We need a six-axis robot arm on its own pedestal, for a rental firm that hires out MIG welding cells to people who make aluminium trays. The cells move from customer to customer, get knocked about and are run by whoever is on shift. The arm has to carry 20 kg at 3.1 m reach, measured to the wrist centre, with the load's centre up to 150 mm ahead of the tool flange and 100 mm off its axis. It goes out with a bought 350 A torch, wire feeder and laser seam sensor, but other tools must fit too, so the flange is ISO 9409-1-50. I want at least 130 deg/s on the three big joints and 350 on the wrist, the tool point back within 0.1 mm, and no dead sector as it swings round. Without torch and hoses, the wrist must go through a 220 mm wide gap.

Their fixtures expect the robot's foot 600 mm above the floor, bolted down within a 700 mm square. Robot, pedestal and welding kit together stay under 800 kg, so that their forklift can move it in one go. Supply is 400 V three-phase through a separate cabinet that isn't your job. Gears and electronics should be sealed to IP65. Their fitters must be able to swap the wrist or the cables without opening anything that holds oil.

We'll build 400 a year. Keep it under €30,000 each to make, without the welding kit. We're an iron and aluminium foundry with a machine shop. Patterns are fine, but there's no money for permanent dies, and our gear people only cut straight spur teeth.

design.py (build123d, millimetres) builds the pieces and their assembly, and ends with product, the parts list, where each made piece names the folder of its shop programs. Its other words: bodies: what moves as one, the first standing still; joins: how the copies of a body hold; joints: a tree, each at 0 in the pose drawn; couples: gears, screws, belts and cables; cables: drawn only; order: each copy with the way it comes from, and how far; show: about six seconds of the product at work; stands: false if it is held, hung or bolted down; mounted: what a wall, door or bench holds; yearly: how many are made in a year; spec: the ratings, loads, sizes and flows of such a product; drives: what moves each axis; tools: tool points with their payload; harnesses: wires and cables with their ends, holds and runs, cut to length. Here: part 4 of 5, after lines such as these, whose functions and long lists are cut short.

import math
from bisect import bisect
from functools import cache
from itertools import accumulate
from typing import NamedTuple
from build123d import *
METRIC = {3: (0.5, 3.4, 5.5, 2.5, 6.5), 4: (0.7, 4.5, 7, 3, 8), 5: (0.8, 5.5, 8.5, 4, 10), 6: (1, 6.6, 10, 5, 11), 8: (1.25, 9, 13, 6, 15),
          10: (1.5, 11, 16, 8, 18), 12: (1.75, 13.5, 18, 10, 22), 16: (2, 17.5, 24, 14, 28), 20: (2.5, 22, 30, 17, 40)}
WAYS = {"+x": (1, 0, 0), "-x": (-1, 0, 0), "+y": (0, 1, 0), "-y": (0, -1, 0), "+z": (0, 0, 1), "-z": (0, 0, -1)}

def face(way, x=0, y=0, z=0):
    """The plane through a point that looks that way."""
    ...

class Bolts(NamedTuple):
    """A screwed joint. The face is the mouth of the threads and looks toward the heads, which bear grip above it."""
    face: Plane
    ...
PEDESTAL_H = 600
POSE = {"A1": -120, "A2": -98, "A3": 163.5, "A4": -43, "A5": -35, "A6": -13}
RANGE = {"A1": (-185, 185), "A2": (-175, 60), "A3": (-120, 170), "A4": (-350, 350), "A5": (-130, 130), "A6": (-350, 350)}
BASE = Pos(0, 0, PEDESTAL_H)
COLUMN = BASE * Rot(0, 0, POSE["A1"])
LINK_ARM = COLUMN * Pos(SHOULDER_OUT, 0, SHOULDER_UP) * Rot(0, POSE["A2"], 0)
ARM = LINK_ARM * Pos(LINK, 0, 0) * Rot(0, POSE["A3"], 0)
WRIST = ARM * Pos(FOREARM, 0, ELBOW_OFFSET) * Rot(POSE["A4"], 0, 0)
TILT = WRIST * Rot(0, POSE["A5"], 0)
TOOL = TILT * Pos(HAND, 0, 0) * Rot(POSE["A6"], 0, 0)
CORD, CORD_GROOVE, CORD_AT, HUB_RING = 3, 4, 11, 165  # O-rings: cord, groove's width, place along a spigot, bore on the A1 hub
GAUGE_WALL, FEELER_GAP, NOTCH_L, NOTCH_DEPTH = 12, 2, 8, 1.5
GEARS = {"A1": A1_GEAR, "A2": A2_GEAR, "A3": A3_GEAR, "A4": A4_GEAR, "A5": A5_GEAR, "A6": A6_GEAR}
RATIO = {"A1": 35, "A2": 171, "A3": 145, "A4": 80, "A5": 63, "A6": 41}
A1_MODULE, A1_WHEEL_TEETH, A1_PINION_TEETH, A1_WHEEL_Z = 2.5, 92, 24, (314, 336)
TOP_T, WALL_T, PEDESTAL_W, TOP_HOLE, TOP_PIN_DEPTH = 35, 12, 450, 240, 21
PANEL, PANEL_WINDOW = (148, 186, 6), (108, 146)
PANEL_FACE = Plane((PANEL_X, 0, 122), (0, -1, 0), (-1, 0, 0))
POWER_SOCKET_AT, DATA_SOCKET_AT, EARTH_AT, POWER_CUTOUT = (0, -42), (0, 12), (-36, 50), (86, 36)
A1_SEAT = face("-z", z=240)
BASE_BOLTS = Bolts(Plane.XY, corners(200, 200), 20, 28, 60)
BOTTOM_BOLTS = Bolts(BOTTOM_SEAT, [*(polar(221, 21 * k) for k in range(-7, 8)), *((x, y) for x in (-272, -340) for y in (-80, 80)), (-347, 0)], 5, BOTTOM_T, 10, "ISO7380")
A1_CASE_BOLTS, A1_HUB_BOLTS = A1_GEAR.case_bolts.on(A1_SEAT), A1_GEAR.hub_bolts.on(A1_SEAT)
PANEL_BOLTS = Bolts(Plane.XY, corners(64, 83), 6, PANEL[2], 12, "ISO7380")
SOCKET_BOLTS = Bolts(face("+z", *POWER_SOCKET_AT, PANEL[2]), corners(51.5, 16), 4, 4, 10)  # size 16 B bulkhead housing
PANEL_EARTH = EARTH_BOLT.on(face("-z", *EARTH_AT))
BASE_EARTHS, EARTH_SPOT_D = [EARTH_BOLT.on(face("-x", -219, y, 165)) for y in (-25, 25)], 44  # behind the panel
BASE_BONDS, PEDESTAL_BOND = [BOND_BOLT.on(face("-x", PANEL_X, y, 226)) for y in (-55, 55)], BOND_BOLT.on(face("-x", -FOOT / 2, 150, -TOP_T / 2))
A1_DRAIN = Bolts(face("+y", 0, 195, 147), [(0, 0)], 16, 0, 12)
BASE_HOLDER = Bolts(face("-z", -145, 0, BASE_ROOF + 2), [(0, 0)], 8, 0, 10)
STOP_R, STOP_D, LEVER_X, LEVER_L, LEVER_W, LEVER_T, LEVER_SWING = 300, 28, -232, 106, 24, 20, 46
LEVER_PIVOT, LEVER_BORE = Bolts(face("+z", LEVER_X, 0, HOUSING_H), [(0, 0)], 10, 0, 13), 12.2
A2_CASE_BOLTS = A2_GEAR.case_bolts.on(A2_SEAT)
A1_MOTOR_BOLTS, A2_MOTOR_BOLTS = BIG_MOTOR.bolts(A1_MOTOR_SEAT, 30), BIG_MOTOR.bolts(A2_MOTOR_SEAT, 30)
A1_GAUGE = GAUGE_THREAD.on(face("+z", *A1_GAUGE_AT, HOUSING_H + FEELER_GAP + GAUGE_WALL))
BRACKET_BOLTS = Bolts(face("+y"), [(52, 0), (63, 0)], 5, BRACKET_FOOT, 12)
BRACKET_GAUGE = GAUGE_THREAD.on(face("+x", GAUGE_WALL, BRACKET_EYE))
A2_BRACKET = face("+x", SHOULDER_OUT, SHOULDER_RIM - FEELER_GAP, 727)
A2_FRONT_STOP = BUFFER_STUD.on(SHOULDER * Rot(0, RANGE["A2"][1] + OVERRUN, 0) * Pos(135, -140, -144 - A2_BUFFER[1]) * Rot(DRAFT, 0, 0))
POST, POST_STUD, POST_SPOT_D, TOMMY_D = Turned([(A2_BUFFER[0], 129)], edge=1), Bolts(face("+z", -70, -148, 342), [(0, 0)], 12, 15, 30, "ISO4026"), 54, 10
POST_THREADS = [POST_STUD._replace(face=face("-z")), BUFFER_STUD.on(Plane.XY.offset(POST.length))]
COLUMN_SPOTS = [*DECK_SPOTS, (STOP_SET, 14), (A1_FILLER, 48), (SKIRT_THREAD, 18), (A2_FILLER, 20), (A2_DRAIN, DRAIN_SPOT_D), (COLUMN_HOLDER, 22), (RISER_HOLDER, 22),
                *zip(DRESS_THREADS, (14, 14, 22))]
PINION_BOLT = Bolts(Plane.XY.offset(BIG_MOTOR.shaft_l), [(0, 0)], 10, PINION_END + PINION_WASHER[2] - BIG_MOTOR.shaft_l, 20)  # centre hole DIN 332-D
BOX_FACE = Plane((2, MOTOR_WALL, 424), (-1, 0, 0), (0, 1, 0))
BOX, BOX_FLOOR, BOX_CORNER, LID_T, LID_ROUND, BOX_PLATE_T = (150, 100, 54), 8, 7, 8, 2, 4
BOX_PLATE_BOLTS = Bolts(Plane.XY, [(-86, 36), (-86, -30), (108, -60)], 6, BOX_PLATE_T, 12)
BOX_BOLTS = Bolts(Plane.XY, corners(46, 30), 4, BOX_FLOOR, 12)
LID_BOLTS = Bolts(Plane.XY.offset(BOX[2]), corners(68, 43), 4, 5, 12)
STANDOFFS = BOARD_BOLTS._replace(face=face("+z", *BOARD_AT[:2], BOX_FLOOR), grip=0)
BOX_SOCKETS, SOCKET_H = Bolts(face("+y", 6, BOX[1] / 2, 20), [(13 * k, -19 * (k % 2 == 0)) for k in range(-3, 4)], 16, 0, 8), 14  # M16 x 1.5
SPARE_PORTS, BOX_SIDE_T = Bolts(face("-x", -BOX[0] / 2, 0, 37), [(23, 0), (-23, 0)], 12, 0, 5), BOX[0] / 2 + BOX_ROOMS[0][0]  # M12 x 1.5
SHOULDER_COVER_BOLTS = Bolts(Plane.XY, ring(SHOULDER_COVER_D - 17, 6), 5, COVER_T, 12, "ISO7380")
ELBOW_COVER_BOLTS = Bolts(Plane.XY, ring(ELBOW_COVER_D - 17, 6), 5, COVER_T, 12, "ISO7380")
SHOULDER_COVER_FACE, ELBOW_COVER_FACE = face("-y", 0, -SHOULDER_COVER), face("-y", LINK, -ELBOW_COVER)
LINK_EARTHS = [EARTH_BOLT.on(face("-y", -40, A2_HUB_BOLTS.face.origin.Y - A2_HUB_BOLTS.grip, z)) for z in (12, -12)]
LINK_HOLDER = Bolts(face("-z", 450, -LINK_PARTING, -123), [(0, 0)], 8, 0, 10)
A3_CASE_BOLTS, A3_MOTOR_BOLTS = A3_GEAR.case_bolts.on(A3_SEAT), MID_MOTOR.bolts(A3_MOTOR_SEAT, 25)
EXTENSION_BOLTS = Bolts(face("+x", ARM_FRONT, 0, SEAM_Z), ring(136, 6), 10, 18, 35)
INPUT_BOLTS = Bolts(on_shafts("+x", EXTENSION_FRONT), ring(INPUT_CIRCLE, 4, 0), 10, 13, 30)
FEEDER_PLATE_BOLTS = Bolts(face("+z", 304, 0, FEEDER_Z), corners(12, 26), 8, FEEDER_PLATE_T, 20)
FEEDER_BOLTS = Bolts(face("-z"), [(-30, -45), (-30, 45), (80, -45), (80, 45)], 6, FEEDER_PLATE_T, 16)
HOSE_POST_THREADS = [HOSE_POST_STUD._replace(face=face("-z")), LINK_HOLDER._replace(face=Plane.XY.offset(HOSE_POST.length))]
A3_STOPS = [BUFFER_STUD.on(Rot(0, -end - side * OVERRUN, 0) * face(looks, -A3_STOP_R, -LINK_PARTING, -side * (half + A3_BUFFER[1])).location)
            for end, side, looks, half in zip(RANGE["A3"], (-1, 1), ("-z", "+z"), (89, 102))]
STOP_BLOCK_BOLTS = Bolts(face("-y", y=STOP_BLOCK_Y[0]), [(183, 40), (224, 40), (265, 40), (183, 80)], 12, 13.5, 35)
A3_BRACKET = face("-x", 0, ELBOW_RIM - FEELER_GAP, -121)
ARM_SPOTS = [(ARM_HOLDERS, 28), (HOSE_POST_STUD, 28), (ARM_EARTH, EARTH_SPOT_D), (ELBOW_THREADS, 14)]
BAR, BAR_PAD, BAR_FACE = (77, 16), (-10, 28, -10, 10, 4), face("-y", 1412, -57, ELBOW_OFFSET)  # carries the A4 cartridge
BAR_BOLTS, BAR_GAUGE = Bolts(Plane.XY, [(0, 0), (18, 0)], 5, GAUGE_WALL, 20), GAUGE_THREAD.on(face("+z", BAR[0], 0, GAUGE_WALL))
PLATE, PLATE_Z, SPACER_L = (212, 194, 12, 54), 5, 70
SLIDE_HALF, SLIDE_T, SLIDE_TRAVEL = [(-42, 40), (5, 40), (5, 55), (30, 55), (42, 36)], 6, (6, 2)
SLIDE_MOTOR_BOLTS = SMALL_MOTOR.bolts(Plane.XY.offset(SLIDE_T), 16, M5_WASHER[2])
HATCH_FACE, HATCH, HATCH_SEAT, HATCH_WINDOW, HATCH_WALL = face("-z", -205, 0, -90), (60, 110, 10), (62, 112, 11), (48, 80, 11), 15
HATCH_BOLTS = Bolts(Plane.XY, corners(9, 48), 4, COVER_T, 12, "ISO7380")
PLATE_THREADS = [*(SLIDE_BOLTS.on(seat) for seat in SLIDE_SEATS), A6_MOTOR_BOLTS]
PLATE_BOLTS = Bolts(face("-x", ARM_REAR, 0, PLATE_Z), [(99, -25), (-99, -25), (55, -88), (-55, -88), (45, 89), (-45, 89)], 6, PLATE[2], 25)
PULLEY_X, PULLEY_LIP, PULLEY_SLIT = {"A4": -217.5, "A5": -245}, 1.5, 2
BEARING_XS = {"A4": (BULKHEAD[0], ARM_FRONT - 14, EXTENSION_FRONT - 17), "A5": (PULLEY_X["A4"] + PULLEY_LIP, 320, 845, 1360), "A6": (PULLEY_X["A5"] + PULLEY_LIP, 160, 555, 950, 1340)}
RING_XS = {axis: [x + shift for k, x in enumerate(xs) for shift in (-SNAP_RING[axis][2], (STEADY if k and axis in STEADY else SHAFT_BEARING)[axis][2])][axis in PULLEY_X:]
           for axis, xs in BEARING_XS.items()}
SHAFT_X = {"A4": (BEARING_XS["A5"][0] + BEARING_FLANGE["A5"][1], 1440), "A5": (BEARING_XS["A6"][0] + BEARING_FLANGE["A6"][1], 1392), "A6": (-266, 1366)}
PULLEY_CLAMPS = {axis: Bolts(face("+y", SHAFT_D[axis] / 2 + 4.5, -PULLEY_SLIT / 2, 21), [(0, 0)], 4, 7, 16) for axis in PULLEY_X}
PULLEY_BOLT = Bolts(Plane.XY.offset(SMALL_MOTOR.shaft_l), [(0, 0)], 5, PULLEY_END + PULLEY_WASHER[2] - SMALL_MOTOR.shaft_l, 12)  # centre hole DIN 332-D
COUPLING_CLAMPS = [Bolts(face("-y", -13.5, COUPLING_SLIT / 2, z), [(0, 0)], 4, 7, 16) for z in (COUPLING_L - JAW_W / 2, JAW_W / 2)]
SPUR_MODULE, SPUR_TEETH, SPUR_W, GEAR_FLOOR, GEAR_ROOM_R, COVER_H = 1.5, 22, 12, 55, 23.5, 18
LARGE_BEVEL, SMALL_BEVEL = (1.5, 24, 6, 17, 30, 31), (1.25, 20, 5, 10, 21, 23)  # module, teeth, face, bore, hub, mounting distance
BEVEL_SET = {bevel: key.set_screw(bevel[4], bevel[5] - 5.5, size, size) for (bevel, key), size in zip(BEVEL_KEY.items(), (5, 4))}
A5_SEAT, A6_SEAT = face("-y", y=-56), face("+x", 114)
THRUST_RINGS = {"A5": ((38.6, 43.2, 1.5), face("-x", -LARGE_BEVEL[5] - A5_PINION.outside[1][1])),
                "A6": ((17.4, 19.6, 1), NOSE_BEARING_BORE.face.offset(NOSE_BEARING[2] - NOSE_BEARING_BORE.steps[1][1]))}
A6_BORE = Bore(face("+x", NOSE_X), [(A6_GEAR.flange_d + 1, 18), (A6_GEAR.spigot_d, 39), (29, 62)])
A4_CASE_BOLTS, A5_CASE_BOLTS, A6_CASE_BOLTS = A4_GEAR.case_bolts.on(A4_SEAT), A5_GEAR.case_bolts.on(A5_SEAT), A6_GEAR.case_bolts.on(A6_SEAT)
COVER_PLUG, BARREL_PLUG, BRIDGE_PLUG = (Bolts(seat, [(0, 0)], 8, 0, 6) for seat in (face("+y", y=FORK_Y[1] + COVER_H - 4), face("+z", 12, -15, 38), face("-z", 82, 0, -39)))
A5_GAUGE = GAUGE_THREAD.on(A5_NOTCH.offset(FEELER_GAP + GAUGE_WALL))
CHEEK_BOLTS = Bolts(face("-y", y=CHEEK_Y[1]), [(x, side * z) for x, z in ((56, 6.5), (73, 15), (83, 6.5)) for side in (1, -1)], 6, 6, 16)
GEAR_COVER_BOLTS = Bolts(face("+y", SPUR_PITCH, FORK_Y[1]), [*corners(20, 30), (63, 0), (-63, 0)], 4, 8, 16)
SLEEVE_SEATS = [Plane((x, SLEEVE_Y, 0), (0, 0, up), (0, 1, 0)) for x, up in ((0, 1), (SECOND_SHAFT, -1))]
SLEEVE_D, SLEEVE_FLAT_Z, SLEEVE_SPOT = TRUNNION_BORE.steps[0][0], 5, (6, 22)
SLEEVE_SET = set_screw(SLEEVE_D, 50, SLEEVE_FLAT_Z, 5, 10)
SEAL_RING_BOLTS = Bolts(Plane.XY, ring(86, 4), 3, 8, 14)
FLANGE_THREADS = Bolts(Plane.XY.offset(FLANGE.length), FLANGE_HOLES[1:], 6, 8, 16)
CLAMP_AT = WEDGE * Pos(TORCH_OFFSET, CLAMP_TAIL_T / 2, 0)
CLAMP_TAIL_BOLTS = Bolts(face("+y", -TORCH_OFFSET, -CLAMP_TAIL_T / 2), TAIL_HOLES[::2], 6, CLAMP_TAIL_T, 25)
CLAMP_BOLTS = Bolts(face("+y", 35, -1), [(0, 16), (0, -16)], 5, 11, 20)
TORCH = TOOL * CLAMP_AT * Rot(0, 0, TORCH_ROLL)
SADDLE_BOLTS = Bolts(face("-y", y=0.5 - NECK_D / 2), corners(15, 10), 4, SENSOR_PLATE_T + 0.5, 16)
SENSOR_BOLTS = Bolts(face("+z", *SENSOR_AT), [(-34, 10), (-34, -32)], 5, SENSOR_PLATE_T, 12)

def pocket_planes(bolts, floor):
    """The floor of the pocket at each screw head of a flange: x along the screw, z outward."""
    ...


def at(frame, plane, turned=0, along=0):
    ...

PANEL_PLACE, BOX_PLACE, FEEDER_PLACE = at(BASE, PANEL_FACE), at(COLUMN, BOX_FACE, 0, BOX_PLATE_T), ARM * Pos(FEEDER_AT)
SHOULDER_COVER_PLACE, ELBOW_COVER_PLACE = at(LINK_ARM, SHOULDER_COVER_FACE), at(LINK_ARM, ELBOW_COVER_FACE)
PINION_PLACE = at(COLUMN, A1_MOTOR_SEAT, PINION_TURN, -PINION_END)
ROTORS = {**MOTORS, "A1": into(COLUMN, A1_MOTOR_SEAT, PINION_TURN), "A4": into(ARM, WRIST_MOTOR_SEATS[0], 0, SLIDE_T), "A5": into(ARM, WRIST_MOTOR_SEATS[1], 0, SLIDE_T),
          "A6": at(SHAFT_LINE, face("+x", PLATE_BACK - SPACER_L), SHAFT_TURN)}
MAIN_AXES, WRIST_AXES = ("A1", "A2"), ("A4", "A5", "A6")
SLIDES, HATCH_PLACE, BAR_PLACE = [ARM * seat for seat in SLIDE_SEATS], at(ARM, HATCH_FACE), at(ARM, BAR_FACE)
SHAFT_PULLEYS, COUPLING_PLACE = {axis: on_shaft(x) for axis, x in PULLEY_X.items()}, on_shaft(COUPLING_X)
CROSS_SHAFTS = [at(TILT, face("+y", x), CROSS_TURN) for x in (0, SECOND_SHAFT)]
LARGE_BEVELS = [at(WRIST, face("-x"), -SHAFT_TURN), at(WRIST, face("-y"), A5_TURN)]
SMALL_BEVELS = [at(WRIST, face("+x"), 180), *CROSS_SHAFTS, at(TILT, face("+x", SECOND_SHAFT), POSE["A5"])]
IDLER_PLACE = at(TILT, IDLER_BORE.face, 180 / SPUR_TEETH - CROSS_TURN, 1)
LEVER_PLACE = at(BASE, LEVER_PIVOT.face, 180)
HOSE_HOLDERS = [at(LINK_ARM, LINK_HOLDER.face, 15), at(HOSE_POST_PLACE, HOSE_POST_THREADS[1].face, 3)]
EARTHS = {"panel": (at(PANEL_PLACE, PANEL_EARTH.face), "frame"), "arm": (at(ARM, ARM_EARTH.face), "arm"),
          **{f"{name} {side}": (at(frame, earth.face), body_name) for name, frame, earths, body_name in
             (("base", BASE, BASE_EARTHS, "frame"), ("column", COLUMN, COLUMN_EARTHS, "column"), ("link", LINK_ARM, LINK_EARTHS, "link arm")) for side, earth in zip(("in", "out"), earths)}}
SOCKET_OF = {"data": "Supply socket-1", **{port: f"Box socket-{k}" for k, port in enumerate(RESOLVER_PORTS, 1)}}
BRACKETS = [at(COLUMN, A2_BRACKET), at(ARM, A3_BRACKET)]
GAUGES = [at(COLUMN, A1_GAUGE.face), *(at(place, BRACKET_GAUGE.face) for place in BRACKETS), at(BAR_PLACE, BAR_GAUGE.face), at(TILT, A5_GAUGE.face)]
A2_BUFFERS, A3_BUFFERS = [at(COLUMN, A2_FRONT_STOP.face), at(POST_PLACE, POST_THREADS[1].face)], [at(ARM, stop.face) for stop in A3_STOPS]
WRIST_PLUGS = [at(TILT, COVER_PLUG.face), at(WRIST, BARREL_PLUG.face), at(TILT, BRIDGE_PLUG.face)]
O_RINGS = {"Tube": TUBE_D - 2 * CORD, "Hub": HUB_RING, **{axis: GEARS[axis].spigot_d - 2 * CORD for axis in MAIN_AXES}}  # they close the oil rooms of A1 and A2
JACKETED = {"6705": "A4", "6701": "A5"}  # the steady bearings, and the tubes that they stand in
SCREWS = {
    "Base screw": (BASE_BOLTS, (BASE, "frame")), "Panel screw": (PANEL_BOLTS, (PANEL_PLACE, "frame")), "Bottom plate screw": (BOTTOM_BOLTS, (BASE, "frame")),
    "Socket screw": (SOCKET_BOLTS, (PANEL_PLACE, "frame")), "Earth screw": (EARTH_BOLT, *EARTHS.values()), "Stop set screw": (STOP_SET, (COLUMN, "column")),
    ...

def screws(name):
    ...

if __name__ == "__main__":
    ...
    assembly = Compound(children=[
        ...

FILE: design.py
        *screws("Socket screw"),  # Socket screw
        *screws("Earth screw"),  # Earth screw
        *screws("Stop set screw"),  # Stop set screw
        *screws("A1 hub screw"),  # A1 hub screw
        *screws("A1 case screw"),  # A1 case screw
        *screws("A1 motor screw"),  # A1 motor screw
        *screws("A2 motor screw"),  # A2 motor screw
        *screws("Pinion screw"),  # Pinion screw
        *screws("Bonding screw"),  # Bonding screw
        *screws("Post stud"),  # Post stud
        *screws("Stop block screw"),  # Stop block screw
        *screws("Gauge bracket screw"),  # Gauge bracket screw
        *screws("Gauge bar screw"),  # Gauge bar screw
        *screws("Slide screw"),  # Slide screw
        *screws("Belt cover screw"),  # Belt cover screw
        *screws("A2 case screw"),  # A2 case screw
        *screws("Box plate screw"),  # Box plate screw
        *screws("Box screw"),  # Box screw
        *screws("Board screw"),  # Board screw
        *screws("Lid screw"),  # Lid screw
        *screws("A2 hub screw"),  # A2 hub screw
        *screws("A3 hub screw"),  # A3 hub screw
        *screws("Shoulder cover screw"),  # Shoulder cover screw
        *screws("Elbow cover screw"),  # Elbow cover screw
        *screws("A3 case screw"),  # A3 case screw
        *screws("A3 motor screw"),  # A3 motor screw
        *screws("Motor plate screw"),  # Motor plate screw
        *screws("A4 motor screw"),  # A4 motor screw
        *screws("A5 motor screw"),  # A5 motor screw
        *screws("A6 motor screw"),  # A6 motor screw
        *screws("Extension screw"),  # Extension screw
        *screws("Wrist screw"),  # Wrist screw
        *screws("A4 hub screw"),  # A4 hub screw
        *screws("Feeder plate screw"),  # Feeder plate screw
        *screws("Feeder screw"),  # Feeder screw
        *screws("Hose post stud"),  # Hose post stud
        *screws("Pulley end screw"),  # Pulley end screw
        *screws("A4 pulley screw"),  # A4 pulley screw
        *screws("A5 pulley screw"),  # A5 pulley screw
        *screws("Coupling screw"),  # Coupling screw
        *screws("Large bevel set screw"),  # Large bevel set screw
        *screws("Small bevel set screw"),  # Small bevel set screw
        *screws("Sleeve set screw"),  # Sleeve set screw
        *screws("A4 case screw"),  # A4 case screw
        *screws("A5 case screw"),  # A5 case screw
        *screws("A5 hub screw"),  # A5 hub screw
        *screws("Cheek screw"),  # Cheek screw
        *screws("Gear cover screw"),  # Gear cover screw
        *screws("A6 case screw"),  # A6 case screw
        *screws("Seal ring screw"),  # Seal ring screw
        *screws("Flange screw"),  # Flange screw
        *screws("Adapter screw"),  # Adapter screw
        *screws("Clamp tail screw"),  # Clamp tail screw
        *screws("Clamp screw"),  # Clamp screw
        *screws("Saddle screw"),  # Saddle screw
        *screws("Sensor screw"),  # Sensor screw
    ])


# ---------------------------------------------------------------- pieces
def point(frame, *xyz):
    return [round(v, 4) for v in (frame * Pos(*xyz)).position]


def way(frame, direction="+z"):
    """A direction of a frame, by name or as a vector."""
    return [round(v, 7) for v in (frame * Pos(WAYS[direction] if isinstance(direction, str) else direction)).position - frame.position]


def copies(name, *numbers):
    """Those copies, or with one number that many."""
    return [f"{name}-{k}" for k in (numbers if numbers[1:] else range(1, numbers[0] + 1))]


def threads(*joints, through=None):
    return [{"male": False, "d": b.size, "pitch": b.pitch, "from": point(b.face.location, u, v, 0), "to": point(b.face.location, u, v, -(through or b.thread))}
            for b in joints for u, v in b.spots]


def stud(size, length, pitch=None):
    return [{"male": True, "d": size, "pitch": pitch or METRIC[size][0], "from": [0, 0, 0], "to": [0, 0, -length]}]


def made(name, material, finish, tapped_holes=()):
    return {name: {"folder": name.lower().replace(" ", "_"), "material": material, "finish": finish, "threads": list(tapped_holes)}}


def bought(name, sold_as, material, finish, grams, its_threads=()):
    return {name: {"bought": sold_as, "material": material, "finish": finish, "grams": grams, "threads": list(its_threads)}}


def bought_motor(name, sold_as, grams, shaft_threads=()):
    parts = zip(MOTOR_PARTS, (BLACK, "steel", "blackened steel", "copper"), grams, ((), shaft_threads, (), ()))
    return {key: entry for part, *rest in parts for key, entry in bought(f"{name} motor {part}", sold_as, "steel", *rest).items()}


def bought_reducer(axis, sold_as, grams, finish="steel"):
    return {**bought(f"{axis} reducer case", sold_as, "steel", finish, grams[0]),
            **bought(f"{axis} reducer carrier", sold_as, "steel", "steel", grams[1], threads(GEARS[axis].hub_bolts)),
            **bought(f"{axis} reducer input", sold_as, "steel", "steel", grams[2])}


def bought_bearing(number, kind, *grams):
    parts = zip((("inner", "steel", "steel"), ("outer", "steel", "steel"), ("jacket", "rubber PU", "black rubber")), grams)
    return {key: entry for (part, *look), g in parts for key, entry in bought(f"Bearing {number} {part}", f"ball bearing {number}{kind}", *look, g).items()}


ORANGE, BLACK, YELLOW = "#e8602f paint", "#222224 paint", "#e0a020 paint"
IRON, CAST_ALU, ALU, MILD, GEAR_STEEL = "ductile iron", "aluminium A356", "aluminium 6061-T6", "mild steel S235", "case-hardening steel 16MnCr5"
TOUGH_STEEL = "alloy steel 42CrMo4"
MOTOR_PARTS = ("stator", "rotor", "brake", "resolver")
MOTOR_OF = {"A1": ("Main", 1), "A2": ("Main", 2), "A3": ("Elbow", 1), "A4": ("Wrist", 1), "A5": ("Wrist", 2), "A6": ("Wrist", 3)}
SERVO = "AC servomotor 400 V {} with bearings, resolver, winding thermistor and 24 V holding brake"
SOCKET_THREADS = [{**thread, "pitch": 1.5} for thread in threads(BOX_SOCKETS, through=BOX_SOCKETS.length) + threads(SPARE_PORTS, through=BOX_SIDE_T)]
DATA_SOCKET_THREAD = {"male": False, "d": 20, "pitch": 1.5, "from": [*DATA_SOCKET_AT, PANEL[2]], "to": [*DATA_SOCKET_AT, 0]}
PIECES = {
    **made("Pedestal foot", MILD, YELLOW), **made("Pedestal wall", MILD, YELLOW), **made("Fork pocket", MILD, YELLOW), **made("Pedestal top", MILD, YELLOW, threads(BASE_BOLTS, through=TOP_T) + threads(PEDESTAL_BOND)),
    **made("Base", IRON, BLACK, threads(PANEL_BOLTS.on(PANEL_FACE), BOTTOM_BOLTS, LEVER_PIVOT, BASE_HOLDER, A1_DRAIN, *BASE_EARTHS, *BASE_BONDS)), **made("Bottom plate", MILD, "zinc steel"),
    **made("Connector panel", MILD, "zinc steel", [*threads(SOCKET_BOLTS, PANEL_EARTH, through=PANEL[2]), DATA_SOCKET_THREAD]),
    **made("Cable tube", "acetal (POM)", "black plastic"), **made("Trailing stop", TOUGH_STEEL, "blackened steel"),
    **made("Stop pin", TOUGH_STEEL, "zinc steel"), **made("Stop post", "steel C45", "zinc steel", threads(*POST_THREADS)),
    **made("Stop block", "aluminium 7075-T6", "aluminium", threads(*A3_STOPS)),
    **made("Gauge bracket", MILD, "zinc steel", threads(BRACKET_GAUGE, through=GAUGE_WALL)), **made("Gauge bar", MILD, "zinc steel", threads(BAR_GAUGE, through=GAUGE_WALL)),
    **made("Column", IRON, ORANGE, threads(A1_CASE_BOLTS, A2_CASE_BOLTS, A1_MOTOR_BOLTS, A2_MOTOR_BOLTS, BOX_PLATE_BOLTS.on(BOX_FACE), A2_FRONT_STOP, POST_STUD,
                                           BRACKET_BOLTS.on(A2_BRACKET), *(t for t, _ in COLUMN_SPOTS)) + threads(A1_GAUGE, through=GAUGE_WALL)),
    **made("A1 pinion", GEAR_STEEL, "steel"),
    **made("Box plate", MILD, "dark grey paint", threads(BOX_BOLTS.on(Plane.XY.offset(BOX_PLATE_T)), through=BOX_PLATE_T)),
    **made("Resolver box", ALU, BLACK, [*threads(LID_BOLTS), *threads(STANDOFFS, through=BOX_FLOOR), *SOCKET_THREADS]), **made("Box lid", ALU, BLACK),
    **made("Lid gasket", "rubber EPDM", "black rubber"), **made("Resolver board", "FR4", "green plastic"),
    **made("Link arm", IRON, ORANGE, threads(SHOULDER_COVER_BOLTS.on(SHOULDER_COVER_FACE), ELBOW_COVER_BOLTS.on(ELBOW_COVER_FACE), LINK_HOLDER, *LINK_EARTHS)),
    **made("Shoulder cover", MILD, ORANGE), **made("Elbow cover", MILD, ORANGE),
    **made("Arm housing", CAST_ALU, ORANGE, threads(A3_CASE_BOLTS, A3_MOTOR_BOLTS, EXTENSION_BOLTS, PLATE_BOLTS, FEEDER_PLATE_BOLTS, STOP_BLOCK_BOLTS,
                                                     HATCH_BOLTS.on(HATCH_FACE), BRACKET_BOLTS.on(A3_BRACKET), *(t for t, _ in ARM_SPOTS))),
    **made("Motor plate", ALU, ORANGE, threads(*PLATE_THREADS, through=PLATE[2])), **made("Motor spacer", ALU, ORANGE),
    **made("Motor slide", MILD, "zinc steel", threads(SLIDE_MOTOR_BOLTS, through=SLIDE_T)), **made("Belt cover", MILD, ORANGE),
    **made("Motor pulley", ALU, "aluminium"), **made("Pulley spacer", ALU, "aluminium"), **made("A4 pulley", ALU, "aluminium", threads(PULLEY_CLAMPS["A4"], through=12)),
    **made("A5 pulley", ALU, "aluminium", threads(PULLEY_CLAMPS["A5"], through=12)), **made("Hose post", "steel C45", "zinc steel", threads(*HOSE_POST_THREADS)),
    **made("A4 shaft", "structural steel S355", "steel"), **made("A5 shaft", "structural steel S355", "steel"), **made("A6 shaft", "steel C45", "steel"),
    **made("A4 spline bush", "steel C45", "steel"), **made("A5 spline bush", "steel C45", "steel"), **made("A6 spline bush", "steel C45", "steel"),
    **made("A5 pinion shaft", TOUGH_STEEL, "steel"), **made("A6 pinion shaft", TOUGH_STEEL, "steel"),
    **made("Extension", CAST_ALU, ORANGE, threads(INPUT_BOLTS)), **made("Wrist input housing", CAST_ALU, ORANGE, threads(BAR_BOLTS.on(BAR_FACE))),
    **made("Wrist body", CAST_ALU, ORANGE, threads(A4_CASE_BOLTS, A5_CASE_BOLTS, BARREL_PLUG, SLEEVE_SET.on(SLEEVE_SEATS[0]))),
    **made("Tilting housing", CAST_ALU, ORANGE, threads(A6_CASE_BOLTS, SEAL_RING_BOLTS.on(A6_BORE.face), CHEEK_BOLTS, GEAR_COVER_BOLTS, BRIDGE_PLUG, SLEEVE_SET.on(SLEEVE_SEATS[1]))),
    **made("Cheek", ALU, ORANGE, threads(A5_GAUGE, through=GAUGE_WALL)), **made("Gear cover", ALU, ORANGE, threads(COVER_PLUG)),
    **made("Bearing sleeve", "steel C45", "steel"), **made("Gear shaft", GEAR_STEEL, "steel"), **made("Idler gear", GEAR_STEEL, "steel"),
    **made("Idler pin", "steel C45", "steel"), **made("Seal ring", ALU, BLACK), **made("Tool flange", "steel C45", "blackened steel", threads(FLANGE_THREADS)),
    **made("Feeder plate", MILD, BLACK), **made("Torch adapter", ALU, "aluminium", threads(CLAMP_TAIL_BOLTS.on(CLAMP_AT))),
    **made("Torch clamp", ALU, "aluminium", threads(CLAMP_BOLTS, through=9)), **made("Neck saddle", ALU, "aluminium", threads(SADDLE_BOLTS)),
    **made("Sensor plate", "aluminium 5052-H32", "aluminium"),
    **bought_motor("Main", SERVO.format("5 kW, 22 N m at stall, 4500 rpm at most,"), (13500, 5600, 2500, 400), threads(PINION_BOLT)),
    **bought_motor("Elbow", SERVO.format("2.6 kW, 11 N m at stall, 4500 rpm at most,"), (7200, 3000, 1500, 300)),
    **bought_motor("Wrist", SERVO.format("0.8 kW, 2.2 N m at stall, 6000 rpm at most,"), (2600, 1000, 450, 50), threads(PULLEY_BOLT)),
    **bought_reducer("A1", "hollow cycloidal reducer 35:1, 1960 N m, with centre gear, drain way, main bearings and seal", (22000, 30000, 7000), ORANGE),
    **bought_reducer("A2", "cycloidal reducer 171:1, 3700 N m, with input pinion, main bearings and seal", (16000, 25000, 900)),
    **bought_reducer("A3", "closed cycloidal reducer 145:1, 1225 N m, grease-filled, with input pinion, main bearings and seals", (5500, 8500, 800)),
    **bought_reducer("A4", "hollow strain wave reducer size 25, 80:1, 82 N m, grease-filled, with splined input, crossed-roller bearing and seals", (950, 850, 350), ORANGE),
    **bought_reducer("A5", "cycloidal bearing reducer size 80, 63:1, 78 N m, grease-filled, with input shaft, roller bearings and seals", (600, 850, 190)),
    **bought_reducer("A6", "cycloidal bearing reducer size 70, 41:1, 50 N m, grease-filled, with input shaft, roller bearings and seals", (360, 540, 150)),
    **bought("Large bevel gear", "stock mitre gear, module 1.5, 24 teeth, hardened and ground, with keyway", "steel", "steel", 68, threads(BEVEL_SET[LARGE_BEVEL], through=5)),
    **bought("Small bevel gear", "stock mitre gear, module 1.25, 20 teeth, hardened and ground, with keyway", "steel", "steel", 30, threads(BEVEL_SET[SMALL_BEVEL], through=4)),
    **bought("Large bevel key", "parallel key DIN 6885-3 A 5 x 3 x 12", "steel", "steel", 1.3), **bought("Small bevel key", "parallel key DIN 6885 A 3 x 3 x 10", "steel", "steel", 0.7),
    **bought("Coupling", "metal bellows coupling 10 N m, 40 x 50, clamp hubs 16 and 12 with keyways", "aluminium", "aluminium", 120, threads(*COUPLING_CLAMPS, through=12)),
    **bought("Coupling key", "parallel key DIN 6885 A 4 x 4 x 14", "steel", "steel", 1.7), **bought("Pulley washer", "shaft end washer 5.5 x 25 x 3", "steel", "blackened steel", 11),
    **bought("Belt", "toothed belt HTD 370-5M-9", "rubber CR", "black rubber", 13),
    **{f"Bearing {number} {side}": {"bought": f"BEARING {number}"} for number in ("6004", "6800", "698") for side in ("inner", "outer")},
    **bought_bearing("6808", "-2RS", 11, 22), **bought_bearing("F6805", "-2RS, flanged", 7, 17), **bought_bearing("6700", "", 0.5, 0.9),
    **bought_bearing("6705", "-2RS, coated with polyurethane of 70 Shore A", 2.5, 4.5, 1), **bought_bearing("6701", "-2RS, coated with polyurethane of 70 Shore A", 1, 2, 0.4),
    **bought_bearing("6801", "-2RS", 2, 4), **bought_bearing("F6801", "-2RS, flanged", 2, 5), **bought_bearing("6806", "-2RS", 9, 16),
    **{f"{name} snap ring": {"bought": f"snap ring {size}", "material": "spring steel", "finish": "blackened steel", "grams": grams, "flexible": True}
       for name, size, grams in (("A4", "SW 40", 3.5), ("A5", "SW 25", 1.3), ("A6", "SW 12", 0.4), ("Bore", "SB 52", 4.2),
                                 ("A5 thrust", "SB 42", 3.4), ("A6 thrust", "SB 19", 0.5))},

    **{f"{name} O-ring": {"bought": f"ORING {bore}x{CORD}", "material": "rubber NBR"} for name, bore in O_RINGS.items()},
    **bought("Tube seal", "shaft lip seal 80 x 100 x 10", "rubber FKM", "black rubber", 45),
    **bought("Input seal", "shaft lip seal 45 x 62 x 8", "rubber FKM", "black rubber", 20),
    **bought("Flange seal", "shaft lip seal 63 x 75 x 6", "rubber FKM", "black rubber", 14), **bought("Trunnion seal", "shaft lip seal 30 x 44 x 7", "rubber FKM", "black rubber", 10),
    **bought("A5 shaft seal", "shaft lip seal 25 x 42 x 7", "rubber FKM", "black rubber", 11), **bought("A6 shaft seal", "shaft lip seal 10 x 16 x 4", "rubber FKM", "black rubber", 1),
    **bought("Distance ring", "distance ring 10 x 13 x 5", "steel", "steel", 2.1),
    **bought("End cap", "sealing end cap 19 x 5", "rubber NBR", "black rubber", 3),
    **bought("A2 buffer", "polyurethane stop buffer 50 x 20, 95 Shore A, on a steel plate with M10 stud", "rubber PU", "black rubber", 90, stud(10, 12)),
    **bought("A3 buffer", "polyurethane stop buffer 40 x 15, 95 Shore A, on a steel plate with M10 stud", "rubber PU", "black rubber", 50, stud(10, 12)),
    **bought("Stop sleeve", "polyurethane buffer bush 20 x 34 x 20, 95 Shore A", "rubber PU", "black rubber", 15),
    **bought("Filling nipple", "oil filling nipple M16 with cap", "steel", BLACK, 120, stud(16, 12)),
    **bought("Drain plug", "magnetic drain plug M16 with sealing ring", "steel", "blackened steel", 25, stud(16, 12)),
    **bought("Oil plug", "screw plug M10 with sealing ring", "steel", "blackened steel", 10, stud(10, 8)),
    **bought("Access plug", "screw plug M10 with sealing ring", "steel", "blackened steel", 10, stud(10, 8)),
    **bought("Blanking plug", "blanking plug M12 x 1.5 with sealing ring", "PA6", "black plastic", 2, stud(12, 5, 1.5)),
    **bought("Diamond pin", "flat-sided locating pin 12 x 32, hardened, shank r6, head d6", "steel", "steel", 24),
    **bought("Extension diamond pin", "flat-sided locating pin 8 x 20, hardened, shank z6, head d6", "steel", "steel", 6.1),
    **bought("Motor plate diamond pin", "flat-sided locating pin 6 x 20, hardened, shank z6, head d6", "steel", "steel", 3.4),
    **bought("Cheek diamond pin", "flat-sided locating pin 6 x 14, head 6 long, hardened, shank z6, head e6", "steel", "steel", 2.5),
    **bought("Clamp diamond pin", "flat-sided locating pin 6 x 20, hardened, shank z6, head e6", "steel", "steel", 3.4),
    **bought("Flange pin", "flat-sided locating pin 6 x 14, hardened, shank u6, head e6", "steel", "steel", 2.4),
    **bought("Wrist plug", "screw plug M8 with sealing ring", "steel", "blackened steel", 5, stud(8, 6)),
    **bought("Gauge cartridge", "zeroing gauge cartridge M8 with sprung feeler, 5 of travel", "steel", "blackened steel", 15, stud(8, 8)),
    **bought("Pivot screw", "low-head shoulder screw 12 x 20, M10", "steel", "steel", 35, stud(10, 13)),
    "Base pin": {"bought": "ISO2338 12x32"}, "Stop dowel": {"bought": "ISO2338 20x50"}, "Extension pin": {"bought": "ISO2338 8x20"},
    "Motor plate pin": {"bought": "ISO2338 6x20"}, "Clamp pin": {"bought": "ISO2338 6x20"},
    "Cheek pin": {"bought": "ISO2338 6x14"}, "Motor washer": {"bought": "ISO7089 M5"}, "Slide washer": {"bought": "ISO7089 M6"},
    **bought("Pinion washer", "washer DIN 440 R 11", "steel", "steel", 19), **bought("Bonding lock washer", "serrated lock washer DIN 6798 M8", "steel", "zinc steel", 0.8),
    **bought("Box socket", "screened panel socket M12, A-coded, 8 poles, female, with leads, M16 x 1.5 thread", "brass", "nickel", 22, stud(16, 8, 1.5)),
    **bought("Supply socket", "screened panel socket M12, B-coded, 4 poles, male, with leads, M16 x 1.5 thread", "brass", "nickel", 20, stud(16, 8, 1.5)),
    **bought("Riser holder", "hinged cable clamp 24 on a long M8 stud", "PA6", "black plastic", 34, stud(8, 10)),
    **bought("Hose holder", "hinged hose clamp 40 with M8 stud", "PA6", "black plastic", 32, stud(8, 10)),
    **bought("Earth lock washer", "serrated lock washer DIN 6798 M6", "steel", "zinc steel", 0.4),
    **bought("Standoff", "hex standoff M3 x 10, male and female", "brass", "nickel", 2, [*stud(3, 6), *threads(Bolts(Plane.XY.offset(10), [(0, 0)], 3, 0, 0), through=7)]),
    **bought("Bundle holder", "hinged cable clamp 33 with M8 stud", "PA6", "black plastic", 26, stud(8, 10)),
    **bought("Conduit holder", "hinged conduit clamp 38 with M8 stud", "PA6", "black plastic", 30, stud(8, 10)),
    **bought("Elbow holder", "hinged conduit clamp 38 on a long M8 stud", "PA6", "black plastic", 38, stud(8, 10)),
    **bought("Conduit grommet", "split conduit grommet 38 for a 44 hole", "rubber EPDM", "black rubber", 25),
    **bought("Power socket", "heavy-duty bulkhead socket size 16 B, modular, 500 V, 40 A motor contacts and leading earth contacts", "aluminium", "grey paint", 240),
    **bought("Data socket", "panel socket M17, 8 poles, M20 x 1.5 thread", "brass", "nickel", 50, stud(20, 10, 1.5)),
    **bought("Wire feeder", "four-roll robot MIG feed unit 42 V, insulated", "PA6-GF30", "black plastic", 6000, threads(FEEDER_BOLTS)),
    **bought("Feeder hood", "four-roll robot MIG feed unit 42 V, insulated", "PC", "#d2492e plastic", 400),
    **bought("Torch body", "robot MIG torch 350 A with insulated body and 30 degree neck", "PA6-GF30", "black plastic", 650),
    **bought("Torch neck", "robot MIG torch 350 A with insulated body and 30 degree neck", "copper", "nickel", 520),
    **bought("Seam sensor", "laser seam sensor 24 V with spatter window", "aluminium", "aluminium", 620, threads(SENSOR_BOLTS._replace(face=Plane.XY))),
    **bought("Spatter window", "laser seam sensor 24 V with spatter window", "PC", "black plastic", 50),
    **{name: {"bought": f"{b.head} M{b.size}x{b.length}"} for name, (b, *_) in SCREWS.items()}}


# ---------------------------------------------------------------- bodies and joints
def ones(*names):
    return [f"{name}-1" for name in names]


def motor(axis, *parts):
    return [f"{MOTOR_OF[axis][0]} motor {part}-{MOTOR_OF[axis][1]}" for part in parts or MOTOR_PARTS]


def motor_frames(*axes):
    return [copy for axis in axes for copy in motor(axis, "stator", "brake", "resolver")]


def reducer(axis):
    return ones(f"{axis} reducer case", f"{axis} reducer carrier", f"{axis} reducer input")


def shaft_set(axis):
    return [*ones(f"{axis} shaft", f"{axis} spline bush"), *copies(f"{axis} snap ring", len(RING_XS[axis]))]


def bevel_set(size, k):
    return [f"{size} bevel gear-{k}", f"{size} bevel key-{k}"]


def bearing(number, k=1):
    return [f"Bearing {number} {part}-{k}" for part in ("inner", "outer", "jacket")[:3 if number in JACKETED else 2]]


# Each bearing with the piece in its inner ring and the piece round its outer ring.
SEATS = [("6808", 1, "A4 shaft-1", "Arm housing-1"), ("6808", 2, "A4 shaft-1", "Arm housing-1"), ("6808", 3, "A4 shaft-1", "Extension-1"),
         ("F6805", 1, "A5 shaft-1", "A4 shaft-1"), *(("6705", k, "A5 shaft-1", "A4 shaft-1") for k in (1, 2, 3)),
         ("F6801", 1, "A6 shaft-1", "A5 shaft-1"), *(("6701", k, "A6 shaft-1", "A5 shaft-1") for k in (1, 2, 3, 4)),
         ("6004", 1, "A5 pinion shaft-1", "Wrist body-1"), ("6004", 2, "A5 pinion shaft-1", "Wrist body-1"),
         ("6800", 1, "A6 pinion shaft-1", "Wrist body-1"), ("6700", 1, "A6 pinion shaft-1", "A5 pinion shaft-1"),
         *(("6801", 2 * k - side, f"Gear shaft-{k}", f"Bearing sleeve-{k}") for k in (1, 2) for side in (1, 0)),
         ("6806", 1, "Bearing sleeve-1", "Tilting housing-1"), ("698", 1, "Idler pin-1", "Idler gear-1"), ("698", 2, "Idler pin-1", "Idler gear-1")]
RING_SEATS = [pair for number, k, shaft, bore in SEATS for pair in zip(bearing(number, k), (shaft, bore, bore))]
LONG_SHAFTS = [f"{axis} shaft-1" for axis in WRIST_AXES]
BONDED_SEATS = [pair for number, k, *seats in SEATS if seats[0] not in LONG_SHAFTS for pair in zip(bearing(number, k), seats)]
EXTENSION_PAIR, PLATE_PAIR = ones("Extension pin", "Extension diamond pin"), ones("Motor plate pin", "Motor plate diamond pin")
CHEEK_PAIR, CLAMP_PAIR = ones("Cheek pin", "Cheek diamond pin"), ones("Clamp pin", "Clamp diamond pin")
BODIES = {
    "frame": ones("Pedestal foot", "Pedestal top", "Base", "A1 reducer carrier"),
    "trailing stop": ones("Trailing stop"),
    "column": [*ones("Column", "A1 reducer case", "A2 reducer case", "Tube seal", "Input seal", "Stop pin", "Filling nipple", "Box plate", "Resolver box", "Resolver board", "Box lid"),
               *ones("Lid gasket", "A1 O-ring", "A2 O-ring", "Stop post", "Gauge bracket", "Conduit holder", "Riser holder"), "Drain plug-2", *copies("A2 buffer", 2),
               *motor_frames(*MAIN_AXES), *copies("Oil plug", 2), *copies("Gauge cartridge", 2), *SOCKET_OF.values(), *copies("Blanking plug", 2), *copies("Standoff", 5)],
    "A1 input": ones("A1 reducer input"), "A1 rotor": [*motor("A1", "rotor"), *ones("A1 pinion", "Pinion washer")], "A2 rotor": [*motor("A2", "rotor"), "A2 reducer input-1"],
    "link arm": [*ones("Link arm", "A2 reducer carrier", "A3 reducer carrier", "Hose holder"), *copies("Shoulder cover", 2), *copies("Elbow cover", 2), *copies("Conduit grommet", 2)],
    "arm": [*ones("Arm housing", "A3 reducer case", "Motor plate", "Motor spacer", "Extension", "Wrist input housing", "A4 reducer carrier", "Feeder plate", "Wire feeder", "Feeder hood"),
            *ones("Stop block", "Gauge bar", "Belt cover", "Bore snap ring", "Hose post", "Access plug"), "Gauge bracket-2", "Hose holder-2", *copies("A3 buffer", 2), *copies("Gauge cartridge", 3, 4),
            *motor_frames("A3", *WRIST_AXES), *copies("Motor slide", 2), *copies("Motor washer", 8), *copies("Slide washer", 4),
            "Elbow holder-1", "Conduit holder-2", *copies("Belt", 2), *EXTENSION_PAIR, *PLATE_PAIR, "Extension pin-2"],
    "A3 rotor": [*motor("A3", "rotor"), "A3 reducer input-1"],
    **{f"{axis} rotor": [*motor(axis, "rotor"), f"Motor pulley-{k}", f"Pulley spacer-{k}", f"Pulley washer-{k}"] for k, axis in enumerate(PULLEY_X, 1)},
    "A4 shaft": [*shaft_set("A4"), *ones("A4 pulley", "A4 reducer input")],
    "wrist": [*ones("Wrist body", "A4 reducer case", "A5 reducer case", "Bearing sleeve", "End cap", "A5 shaft seal", "A5 thrust snap ring", "A6 thrust snap ring"), "Wrist plug-2"],
    "A5 shaft": [*shaft_set("A5"), *ones("A5 pulley", "A5 pinion shaft", "A6 shaft seal"), *bevel_set("Large", 1)], "A5 input": ["A5 reducer input-1", *bevel_set("Large", 2)],
    "A6 shaft": [*shaft_set("A6"), *ones("Coupling", "Coupling key", "A6 pinion shaft", "Distance ring"), *bevel_set("Small", 1), *motor("A6", "rotor")],
    "hand": [*ones("Tilting housing", "A5 reducer carrier", "Cheek", "Gear cover", "Idler pin", "A6 reducer case", "Seal ring", "Flange seal", "Trunnion seal"), "Bearing sleeve-2", "Gauge cartridge-5",
             *CHEEK_PAIR, *copies("Wrist plug", 1, 3)],
    "first cross shaft": ["Gear shaft-1", *bevel_set("Small", 2)], "idler": ones("Idler gear"), "second cross shaft": ["Gear shaft-2", *bevel_set("Small", 3)],
    "A6 input": ["A6 reducer input-1", *bevel_set("Small", 4)],
    "flange": [*ones("Tool flange", "A6 reducer carrier", "Flange pin", "Torch adapter", "Torch clamp", "Torch body", "Torch neck", "Neck saddle", "Sensor plate", "Seam sensor", "Spatter window"),
               *CLAMP_PAIR]}
for number, (_, body_name) in enumerate(EARTHS.values(), 1):
    BODIES[body_name].append(f"Earth lock washer-{number}")
for ring_copy, seat in RING_SEATS:
    next(members for members in BODIES.values() if seat in members).append(ring_copy)
for screw_name, (joint, *screw_sets) in SCREWS.items():
    for number, body_name in enumerate((name for _, name in screw_sets for _ in joint.spots), 1):
        BODIES[body_name].append(f"{screw_name}-{number}")


def hinge(name, on, moves, frame, axis="+z", **more):
    return {"name": name, "type": "hinge", "on": on, "moves": moves, "at": point(frame), "axis": way(frame, axis), **more}


def main_axis(name, *rest):
    return hinge(name, *rest, range=[end - POSE[name] for end in RANGE[name]])


def spindle(name, on, frame):
    return hinge(name, on, name, frame)


def geared(follows, drive, ratio, follower, driver, **more):
    return {"follows": follows, "drive": drive, "ratio": ratio, "between": [follower, driver], **more}


def reduced(follows, axis, sense, output="carrier"):
    return geared(follows, axis, sense * RATIO[axis], f"{axis} reducer input-1", f"{axis} reducer {output}-1", unit=True)


JOINTS = [
    main_axis("A1", "frame", "column", COLUMN * Pos(A1_SEAT.origin)), main_axis("A2", "column", "link arm", LINK_ARM, "+y"), main_axis("A3", "link arm", "arm", ARM, "+y"),
    main_axis("A4", "arm", "wrist", WRIST, "+x"), main_axis("A5", "wrist", "hand", TILT, "+y"), main_axis("A6", "hand", "flange", TOOL, "+x"),
    hinge("trailing stop", "frame", "trailing stop", LEVER_PLACE, range=[-LEVER_SWING, LEVER_SWING], holds_by="load"),  # the stop pin pushes it aside beyond 175 degrees of A1, and it stays there
    spindle("A1 input", "column", COLUMN * Pos(A1_SEAT.origin)), spindle("A1 rotor", "column", PINION_PLACE), spindle("A2 rotor", "column", ROTORS["A2"]),
    *(spindle(f"{axis} rotor", "arm", ROTORS[axis]) for axis in ("A3", "A4", "A5")),
    spindle("A4 shaft", "arm", SHAFT_PULLEYS["A4"]), spindle("A5 shaft", "wrist", at(WRIST, face("+x", -40))), spindle("A5 input", "wrist", at(WRIST, A5_SEAT)),
    spindle("A6 input", "hand", at(TILT, A6_SEAT)), spindle("second cross shaft", "hand", CROSS_SHAFTS[1] * Pos(0, 0, GEAR_FLOOR)), spindle("idler", "hand", IDLER_PLACE),
    spindle("first cross shaft", "hand", CROSS_SHAFTS[0] * Pos(0, 0, GEAR_FLOOR)), spindle("A6 shaft", "wrist", SMALL_BEVELS[0])]
# The wrist is a differential: each turn of A4 adds one turn of the A5 and A6 motors, and each turn of A5 one of the A6 shaft.
# Each shaft here follows its own axis only
COUPLES = [
    reduced("A1 input", "A1", 1), geared("A1 rotor", "A1 input", -A1_WHEEL_TEETH / A1_PINION_TEETH, "A1 pinion-1", "A1 reducer input-1"),
    reduced("A2 rotor", "A2", -1), reduced("A3 rotor", "A3", 1), reduced("A4 shaft", "A4", 1, "case"), reduced("A5 input", "A5", 1), reduced("A6 input", "A6", -1),
    {"follows": "A4 rotor", "drive": "A4 shaft", "between": ["Motor pulley-1", "A4 pulley-1"], "belt": "Belt-1"},
    geared("A5 shaft", "A5 input", 1, "Large bevel gear-1", "Large bevel gear-2"),
    {"follows": "A5 rotor", "drive": "A5 shaft", "between": ["Motor pulley-2", "A5 pulley-1"], "belt": "Belt-2"},
    geared("second cross shaft", "A6 input", -1, "Small bevel gear-3", "Small bevel gear-4"), geared("idler", "second cross shaft", -1, "Idler gear-1", "Gear shaft-2"),
    geared("first cross shaft", "idler", -1, "Gear shaft-1", "Idler gear-1"), geared("A6 shaft", "first cross shaft", -1, "Small bevel gear-1", "Small bevel gear-2")]
# Every screw is set with threadlocker; the motor flanges and slides, the motor plate, the wrist's reducers, the covers, the bottom plate and the panel lie on liquid sealant.
JOINS = [
    *([wall, plate, "weld"] for wall in copies("Pedestal wall", 4) for plate in ones("Pedestal foot", "Pedestal top")),  # MAG fillet welds
    *([f"Pedestal wall-{k}", f"Pedestal wall-{k % 4 + 1}", "weld"] for k in (1, 2, 3, 4)),
    *([f"Fork pocket-{k}", f"Pedestal wall-{2 * k}", "weld"] for k in (1, 2)),
    # Dowels are m6 in blind H7 holes, and the seals' jackets are 0.2 over their bores; both are drawn at the hole's size
    *([pin, "Pedestal top-1", "press"] for pin in ones("Base pin", "Diamond pin")), *([pin, "Base-1", "press"] for pin in copies("Stop dowel", 2)),
    *([pin, "Arm housing-1", "press"] for pin in EXTENSION_PAIR + PLATE_PAIR), *([pin, "Tilting housing-1", "press"] for pin in CHEEK_PAIR),
    ["Extension pin-2", "Extension-1", "press"], *([pin, "Torch adapter-1", "press"] for pin in CLAMP_PAIR), ["Trunnion seal-1", "Tilting housing-1", "press"],
    ["Flange pin-1", "Tool flange-1", "press"], ["Tube seal-1", "Column-1", "press"], ["Input seal-1", "Column-1", "press"],
    ["Flange seal-1", "Seal ring-1", "press"], ["End cap-1", "Wrist body-1", "press"],
    ["A5 shaft seal-1", "Wrist body-1", "press"], ["A6 shaft seal-1", "A5 pinion shaft-1", "press"], *([f"Stop sleeve-{k}", f"Stop dowel-{k}", "press"] for k in (1, 2)),
    # Silver-brazed on a mandrel
    *([f"{axis} spline bush-1", f"{axis} shaft-1", "solder"] for axis in WRIST_AXES),
    # Retaining compound
    *([ring_copy, seat, "glue"] for ring_copy, seat in BONDED_SEATS),
    ["Bearing sleeve-1", "Wrist body-1", "glue"], ["Bearing sleeve-2", "Tilting housing-1", "glue"], ["Idler pin-1", "Tilting housing-1", "glue"],
    # O-rings and snap rings sprung into their grooves, and the slit hubs round the shafts and the torch
    ["Tube O-ring-1", "Cable tube-1", "snap"], *([f"{axis} O-ring-1", f"{axis} reducer case-1", "snap"] for axis in MAIN_AXES),
    *([snap_ring, f"{axis} shaft-1", "snap"] for axis in WRIST_AXES for snap_ring in shaft_set(axis)[2:]), ["Bore snap ring-1", "Arm housing-1", "snap"],
    *([f"{axis} thrust snap ring-1", "Wrist body-1", "snap"] for axis in THRUST_RINGS),
    *([f"{axis} pulley-1", f"{axis} shaft-1", "clamp"] for axis in PULLEY_X), ["Torch clamp-1", "Torch body-1", "clamp"],
    *(["Coupling-1", shaft, "clamp"] for shaft in ("A6 shaft-1", *motor("A6", "rotor")))]
# Rated and peak N m: the lesser of the reducer's rating and motor x ratio x efficiency. Degrees a second.
RATINGS = {"A1": (1960, 4900, 180), "A2": (3200, 8000, 155), "A3": (1225, 3060, 160), "A4": (82, 178, 400), "A5": (78, 156, 400), "A6": (50, 100, 600)}
DRIVES = [{"joint": axis, "by": motor(axis, "stator", "rotor"), "rated": rated, "peak": peak, "speed": speed, "brake": True,
           **({"with": "A4"} if axis in ("A5", "A6") else {})} for axis, (rated, peak, speed) in RATINGS.items()]  # the A6 motor turns with A5 too


# ---------------------------------------------------------------- order of assembly
def put(what, frame=None, direction="+z", travel=60):
    step = {"put": [what] if isinstance(what, str) else what}
    return {**step, "from": way(frame, direction), "travel": travel} if frame else step


def group(name, steps, *how):
    return [{"group": name, "steps": steps}, put(f"@{name}", *how)]


def screw_in(name, which=0, room=2):
    bolts, *sets = SCREWS[name]
    count = len(bolts.spots)
    return put([f"{name}-{which * count + k + 1}" for k in range(count)], at(sets[which][0], bolts.face), "+z", bolts.length + room)


def pocket_screws(name):
    """Each is dropped into its pocket, then pushed home."""
    bolts = SCREWS[name][0]
    return [{"put": [f"{name}-{k}"], "path": [way(at(ARM, plane), (bolts.length + 1, 0, 0)), way(at(ARM, plane), (0, 0, 30))]}
            for k, plane in enumerate(pocket_planes(bolts, 0), 1)]


def keyed(size, k, direction="-z"):
    place = {"Large": LARGE_BEVELS, "Small": SMALL_BEVELS}[size][k - 1]
    return [put(f"{size} bevel key-{k}", place, "+x", 10), put(f"{size} bevel gear-{k}", place, direction), screw_in(f"{size} bevel set screw", k - 1)]


def cartridge(k):
    return group(f"cross shaft {k}", [
        put(f"Bearing sleeve-{k}"), put(bearing("6801", 2 * k - 1), TILT, "-y"), put(bearing("6801", 2 * k), TILT, "+y"), put(f"Gear shaft-{k}", TILT, "+y"),
        *keyed("Small", k + 1)], TILT, "+y", 80)


def gauge(k):
    return put(f"Gauge cartridge-{k}", GAUGES[k - 1], "+z", 20)


def gauge_bracket(k):
    return [put(f"Gauge bracket-{k}", BRACKETS[k - 1], "+y"), screw_in("Gauge bracket screw", k - 1), gauge(k + 1)]


def strung(axis, *bearings, rings=None):
    """A shaft on the bench: its bush, then from the rear its snap rings and bearings, the foremost first."""
    parts = [*zip(RING_XS[axis], shaft_set(axis)[2:][:rings]), *((x, both) for x, both in zip(BEARING_XS[axis], bearings) if both)]
    return [put(f"{axis} shaft-1"), put(f"{axis} spline bush-1", ARM, "+x"), *(put(part, ARM, "-x", x - SHAFT_X[axis][0] + 20) for x, part in sorted(parts, reverse=True))]


def belt_motor(axis, k, *stack):
    steps = [put(motor(axis)), put(f"Motor slide-{k}", ARM, "+x"), put(copies("Motor washer", 4 * k)[-4:], ARM, "-x", 200), screw_in(f"{axis} motor screw"),
             *(put(f"{name}-{k}", ARM, "+x") for name in (*stack, "Pulley washer")), screw_in("Pulley end screw", k - 1)]
    return [*group(f"{axis} drive", steps, ARM, "-x", 100), put(copies("Slide washer", 2 * k)[-2:], ARM, "-x", 220), screw_in("Slide screw", k - 1, 220)]


def covered(name, k, place):
    halves = [put(f"Conduit grommet-{k}"), put(f"{name}-1", place, "+y"), put(f"{name}-2", place, "-y")]
    return [*group(name, halves, place, "+z", 30), screw_in(f"{name} screw")]


def earth_points(*names):
    numbered = [(list(EARTHS).index(name), EARTHS[name][0]) for name in names]
    return [step for k, place in numbered for step in (put(f"Earth lock washer-{k + 1}", place, "+z", 20), screw_in("Earth screw", k))]


LONG = 1700
TURNTABLE = [
    put("Column-1"), put("Tube seal-1", BASE, "-z", 150), *group("A1 gear", [put(reducer("A1")), put("A1 O-ring-1", BASE, "+z", 120)], BASE, "-z", 150), screw_in("A1 case screw"),
    put("Stop pin-1", BASE, "-z", 150), screw_in("Stop set screw"), put("Hub O-ring-1", BASE, "-z"),
    *group("sealed tube", [put("Cable tube-1"), put("Tube O-ring-1", BASE, "-z")], BASE, "-z", 250),
    put("Base-1", BASE, "-z", 150), screw_in("A1 hub screw"), put("Bundle holder-1", BASE, "-z", 160)]
PINION_SHAFTS = [
    put("A5 pinion shaft-1"), put(bearing("6004", 2), ARM, "+x"), put(bearing("6004", 1), ARM, "+x"), *keyed("Large", 1), put(bearing("6700"), ARM, "-x"),
    put("A6 shaft seal-1", ARM, "-x"), put("A6 pinion shaft-1", ARM, "+x", 300), *keyed("Small", 1, "+z"), put("Distance ring-1", ARM, "+x")]
IN_LINE_WRIST = [
    put("Wrist body-1"), *group("pinion shafts", PINION_SHAFTS, ARM, "-x", 250), put("A5 thrust snap ring-1", ARM, "-x", 250), put("A5 shaft seal-1", ARM, "-x", 160),
    put(bearing("6800"), WRIST, "+x"), put("A6 thrust snap ring-1", WRIST, "+x"), put("End cap-1", WRIST, "+x"),
    *group("A5 gear", [put(reducer("A5")), *keyed("Large", 2)], WRIST, "-y", 90), screw_in("A5 case screw"),
    *group("fork", [put("Tilting housing-1"), put(bearing("6806"), TILT, "+y"), put("Trunnion seal-1", TILT, "+y"), put("Idler pin-1", TILT, "+y")], TILT, "+x", 120),
    *cartridge(1), *cartridge(2), *(screw_in("Sleeve set screw", k, SLEEVE_SPOT[1]) for k in range(2)),
    put(CHEEK_PAIR, TILT, "-y"), put("Cheek-1", TILT, "-y"), screw_in("A5 hub screw"), screw_in("Cheek screw"), gauge(5),
    *group("idler wheel", [put("Idler gear-1"), put(bearing("698", 1), TILT, "-y"), put(bearing("698", 2), TILT, "+y")], TILT, "+y"),
    put("Gear cover-1", TILT, "+y"), screw_in("Gear cover screw"),
    *group("A6 gear", [put(reducer("A6")), *keyed("Small", 4)], TILT, "+x", 80), screw_in("A6 case screw"),
    *group("nose seal", [put("Seal ring-1"), put("Flange seal-1", TILT, "+x")], TILT, "+x"), screw_in("Seal ring screw"),
    put("Tool flange-1", TILT, "+x"), screw_in("Flange screw"), put("Flange pin-1", TILT, "+x"), *(put(f"Wrist plug-{k}", place, "+z", 20) for k, place in enumerate(WRIST_PLUGS, 1)),
    put(reducer("A4"), ARM, "-x", 160), screw_in("A4 case screw"), put("Wrist input housing-1", ARM, "-x", 160), screw_in("A4 hub screw"),
    put("Gauge bar-1", BAR_PLACE), screw_in("Gauge bar screw"), gauge(4)]
DRIVE_SHAFTS = [
    *strung("A4", None, bearing("6808", 2), rings=4),
    *group("middle shaft", strung("A5", bearing("F6805"), *(bearing("6705", k) for k in (1, 2, 3))), ARM, "-x", LONG),
    *group("inner shaft", strung("A6", bearing("F6801"), *(bearing("6701", k) for k in (1, 2, 3, 4))), ARM, "-x", LONG)]
ELBOW = [
    put("Arm housing-1"), put(reducer("A3"), ARM, "-y", 240), screw_in("A3 case screw"), put(motor("A3"), ARM, "+y", 200), screw_in("A3 motor screw"),
    put(EXTENSION_PAIR, ARM, "+x"), put("Stop block-1", ARM, "-y"), screw_in("Stop block screw"),
    *(put(f"A3 buffer-{k}", place, "+z", 20) for k, place in enumerate(A3_BUFFERS, 1)), *gauge_bracket(2), put(["Elbow holder-1", "Conduit holder-2"], ARM)]
TORCH_SET = [
    put(ones("Torch body", "Torch neck")), put("Torch clamp-1", TORCH, "+z", 160), screw_in("Clamp screw"), put("Neck saddle-1", TORCH, "+y"),
    put("Sensor plate-1", TORCH, "-y"), screw_in("Saddle screw"), put(ones("Seam sensor", "Spatter window"), TORCH, "+y"), screw_in("Sensor screw")]
ROBOT = [  # on an open stand, so that the cable set is laid from below before the bottom plate goes on
    *TURNTABLE, put(copies("Stop dowel", 2), BASE), put(copies("Stop sleeve", 2), BASE), put("Trailing stop-1", BASE), put("Pivot screw-1", BASE), put("Drain plug-1", BASE, "+y"),
    *group("A2 gear", [put(reducer("A2")), put("A2 O-ring-1", COLUMN, "+y", 180)], COLUMN, "-y", 240), screw_in("A2 case screw"), put("Input seal-1", COLUMN, "+y", 200),
    put("Filling nipple-1", COLUMN, "+y", 160), put("Drain plug-2", COLUMN, "-y"), put(copies("Oil plug", 2), COLUMN), put(ones("Conduit holder", "Riser holder"), COLUMN, "-x"),
    gauge(1), *gauge_bracket(1), screw_in("Post stud"), put("Stop post-1", COLUMN), *(put(f"A2 buffer-{k}", place, "+z", 20) for k, place in enumerate(A2_BUFFERS, 1)),
    *group("A1 drive", [put(motor("A1")), put("A1 pinion-1", BASE, "-z", 80), put("Pinion washer-1", BASE, "-z"), screw_in("Pinion screw")], BASE, "+z", 100), screw_in("A1 motor screw"),
    put(motor("A2"), COLUMN, "+y", 240), screw_in("A2 motor screw"), put("Box plate-1", BOX_PLACE), screw_in("Box plate screw"),
    put("Resolver box-1", BOX_PLACE), screw_in("Box screw"), put(list(SOCKET_OF.values()), BASE, "+z", 20), put(copies("Blanking plug", 2), BOX_PLACE, "-x", 12),
    put(copies("Standoff", 5), BOX_PLACE), put("Resolver board-1", BOX_PLACE), screw_in("Board screw"),
    put("Link arm-1", LINK_ARM, "-y"), screw_in("A2 hub screw"),
    *group("elbow", ELBOW, ARM, "+y"), screw_in("A3 hub screw"),
    *group("drive shafts", DRIVE_SHAFTS, ARM, "+x", 1000), put("Bore snap ring-1", ARM, "+x", 800), put(bearing("6808", 1), ARM, "-x", 100),
    put("Extension-1", ARM, "+x", 800), *pocket_screws("Extension screw"), put(bearing("6808", 3), ARM, "+x", 220), put("A4 snap ring-5", ARM, "+x", 220),
    put("A4 pulley-1", ARM, "-x", 100), screw_in("A4 pulley screw", 0, 150), put("Belt-1", ARM, "-x", 100),
    put("A5 pulley-1", ARM, "-x", 100), screw_in("A5 pulley screw", 0, 150), put("Belt-2", ARM, "-x", 100),
    put("Extension pin-2", ARM, "+x"), *group("in-line wrist", IN_LINE_WRIST, ARM, "+x", 200), *pocket_screws("Wrist screw"),
    put("Coupling key-1", COUPLING_PLACE, "+x", 10), put("Coupling-1", ARM, "-x"), screw_in("Coupling screw"),
    put(PLATE_PAIR, ARM, "-x"), put("Motor plate-1", ARM, "-x", 100), screw_in("Motor plate screw"),
    *belt_motor("A4", 1, "Pulley spacer", "Motor pulley"), *belt_motor("A5", 2, "Motor pulley", "Pulley spacer"), put("Belt cover-1", HATCH_PLACE), screw_in("Belt cover screw"),
    put("Motor spacer-1", ARM, "-x", 220), put(motor("A6"), ARM, "-x", 220), screw_in("A6 motor screw"), screw_in("Coupling screw", 1, 40), put("Access plug-1", ARM),
    *earth_points(*list(EARTHS)[1:]), *covered("Shoulder cover", 1, SHOULDER_COVER_PLACE), *covered("Elbow cover", 2, ELBOW_COVER_PLACE),
    *group("panel", [put("Connector panel-1"), put(ones("Power socket", "Data socket"), PANEL_PLACE), screw_in("Socket screw"), *earth_points("panel")], PANEL_PLACE),
    screw_in("Panel screw"), *group("lid", [put("Box lid-1"), put("Lid gasket-1", BOX_PLACE, "-z")], BOX_PLACE), screw_in("Lid screw"),
    put("Bottom plate-1", BASE, "-z"), screw_in("Bottom plate screw")]
ORDER = [
    put("Pedestal foot-1"), *(put(f"Pedestal wall-{k + 1}", Rot(0, 0, 90 * k), "+z", PEDESTAL_H) for k in range(4)), put("Pedestal top-1", BASE),
    put("Fork pocket-1", BASE, "+x"), put("Fork pocket-2", BASE, "-x"), put(ones("Base pin", "Diamond pin"), BASE),
    *group("robot", ROBOT, BASE), *({"put": [f"Base screw-{k}"], "path": [[0, 0, 66], [2 * u, 2 * v, 0]]} for k, (u, v) in enumerate(BASE_BOLTS.spots, 1)),
    put(copies("Bonding lock washer", 3), BASE, "-x"), *(screw_in("Bonding screw", k) for k in range(3)),
    *group("feeder", [put(ones("Wire feeder", "Feeder hood")), put("Feeder plate-1", ARM, "-z"), screw_in("Feeder screw")], ARM), screw_in("Feeder plate screw"),
    screw_in("Hose post stud"), put("Hose post-1", ARM), *(put(f"Hose holder-{k}", place, "+z", 20) for k, place in enumerate(HOSE_HOLDERS, 1)),
    put("Torch adapter-1", TOOL, "+x"), screw_in("Adapter screw"), put(CLAMP_PAIR, TOOL * CLAMP_AT, "+y"), *group("torch", TORCH_SET, TOOL * CLAMP_AT, "+y"), screw_in("Clamp tail screw")]
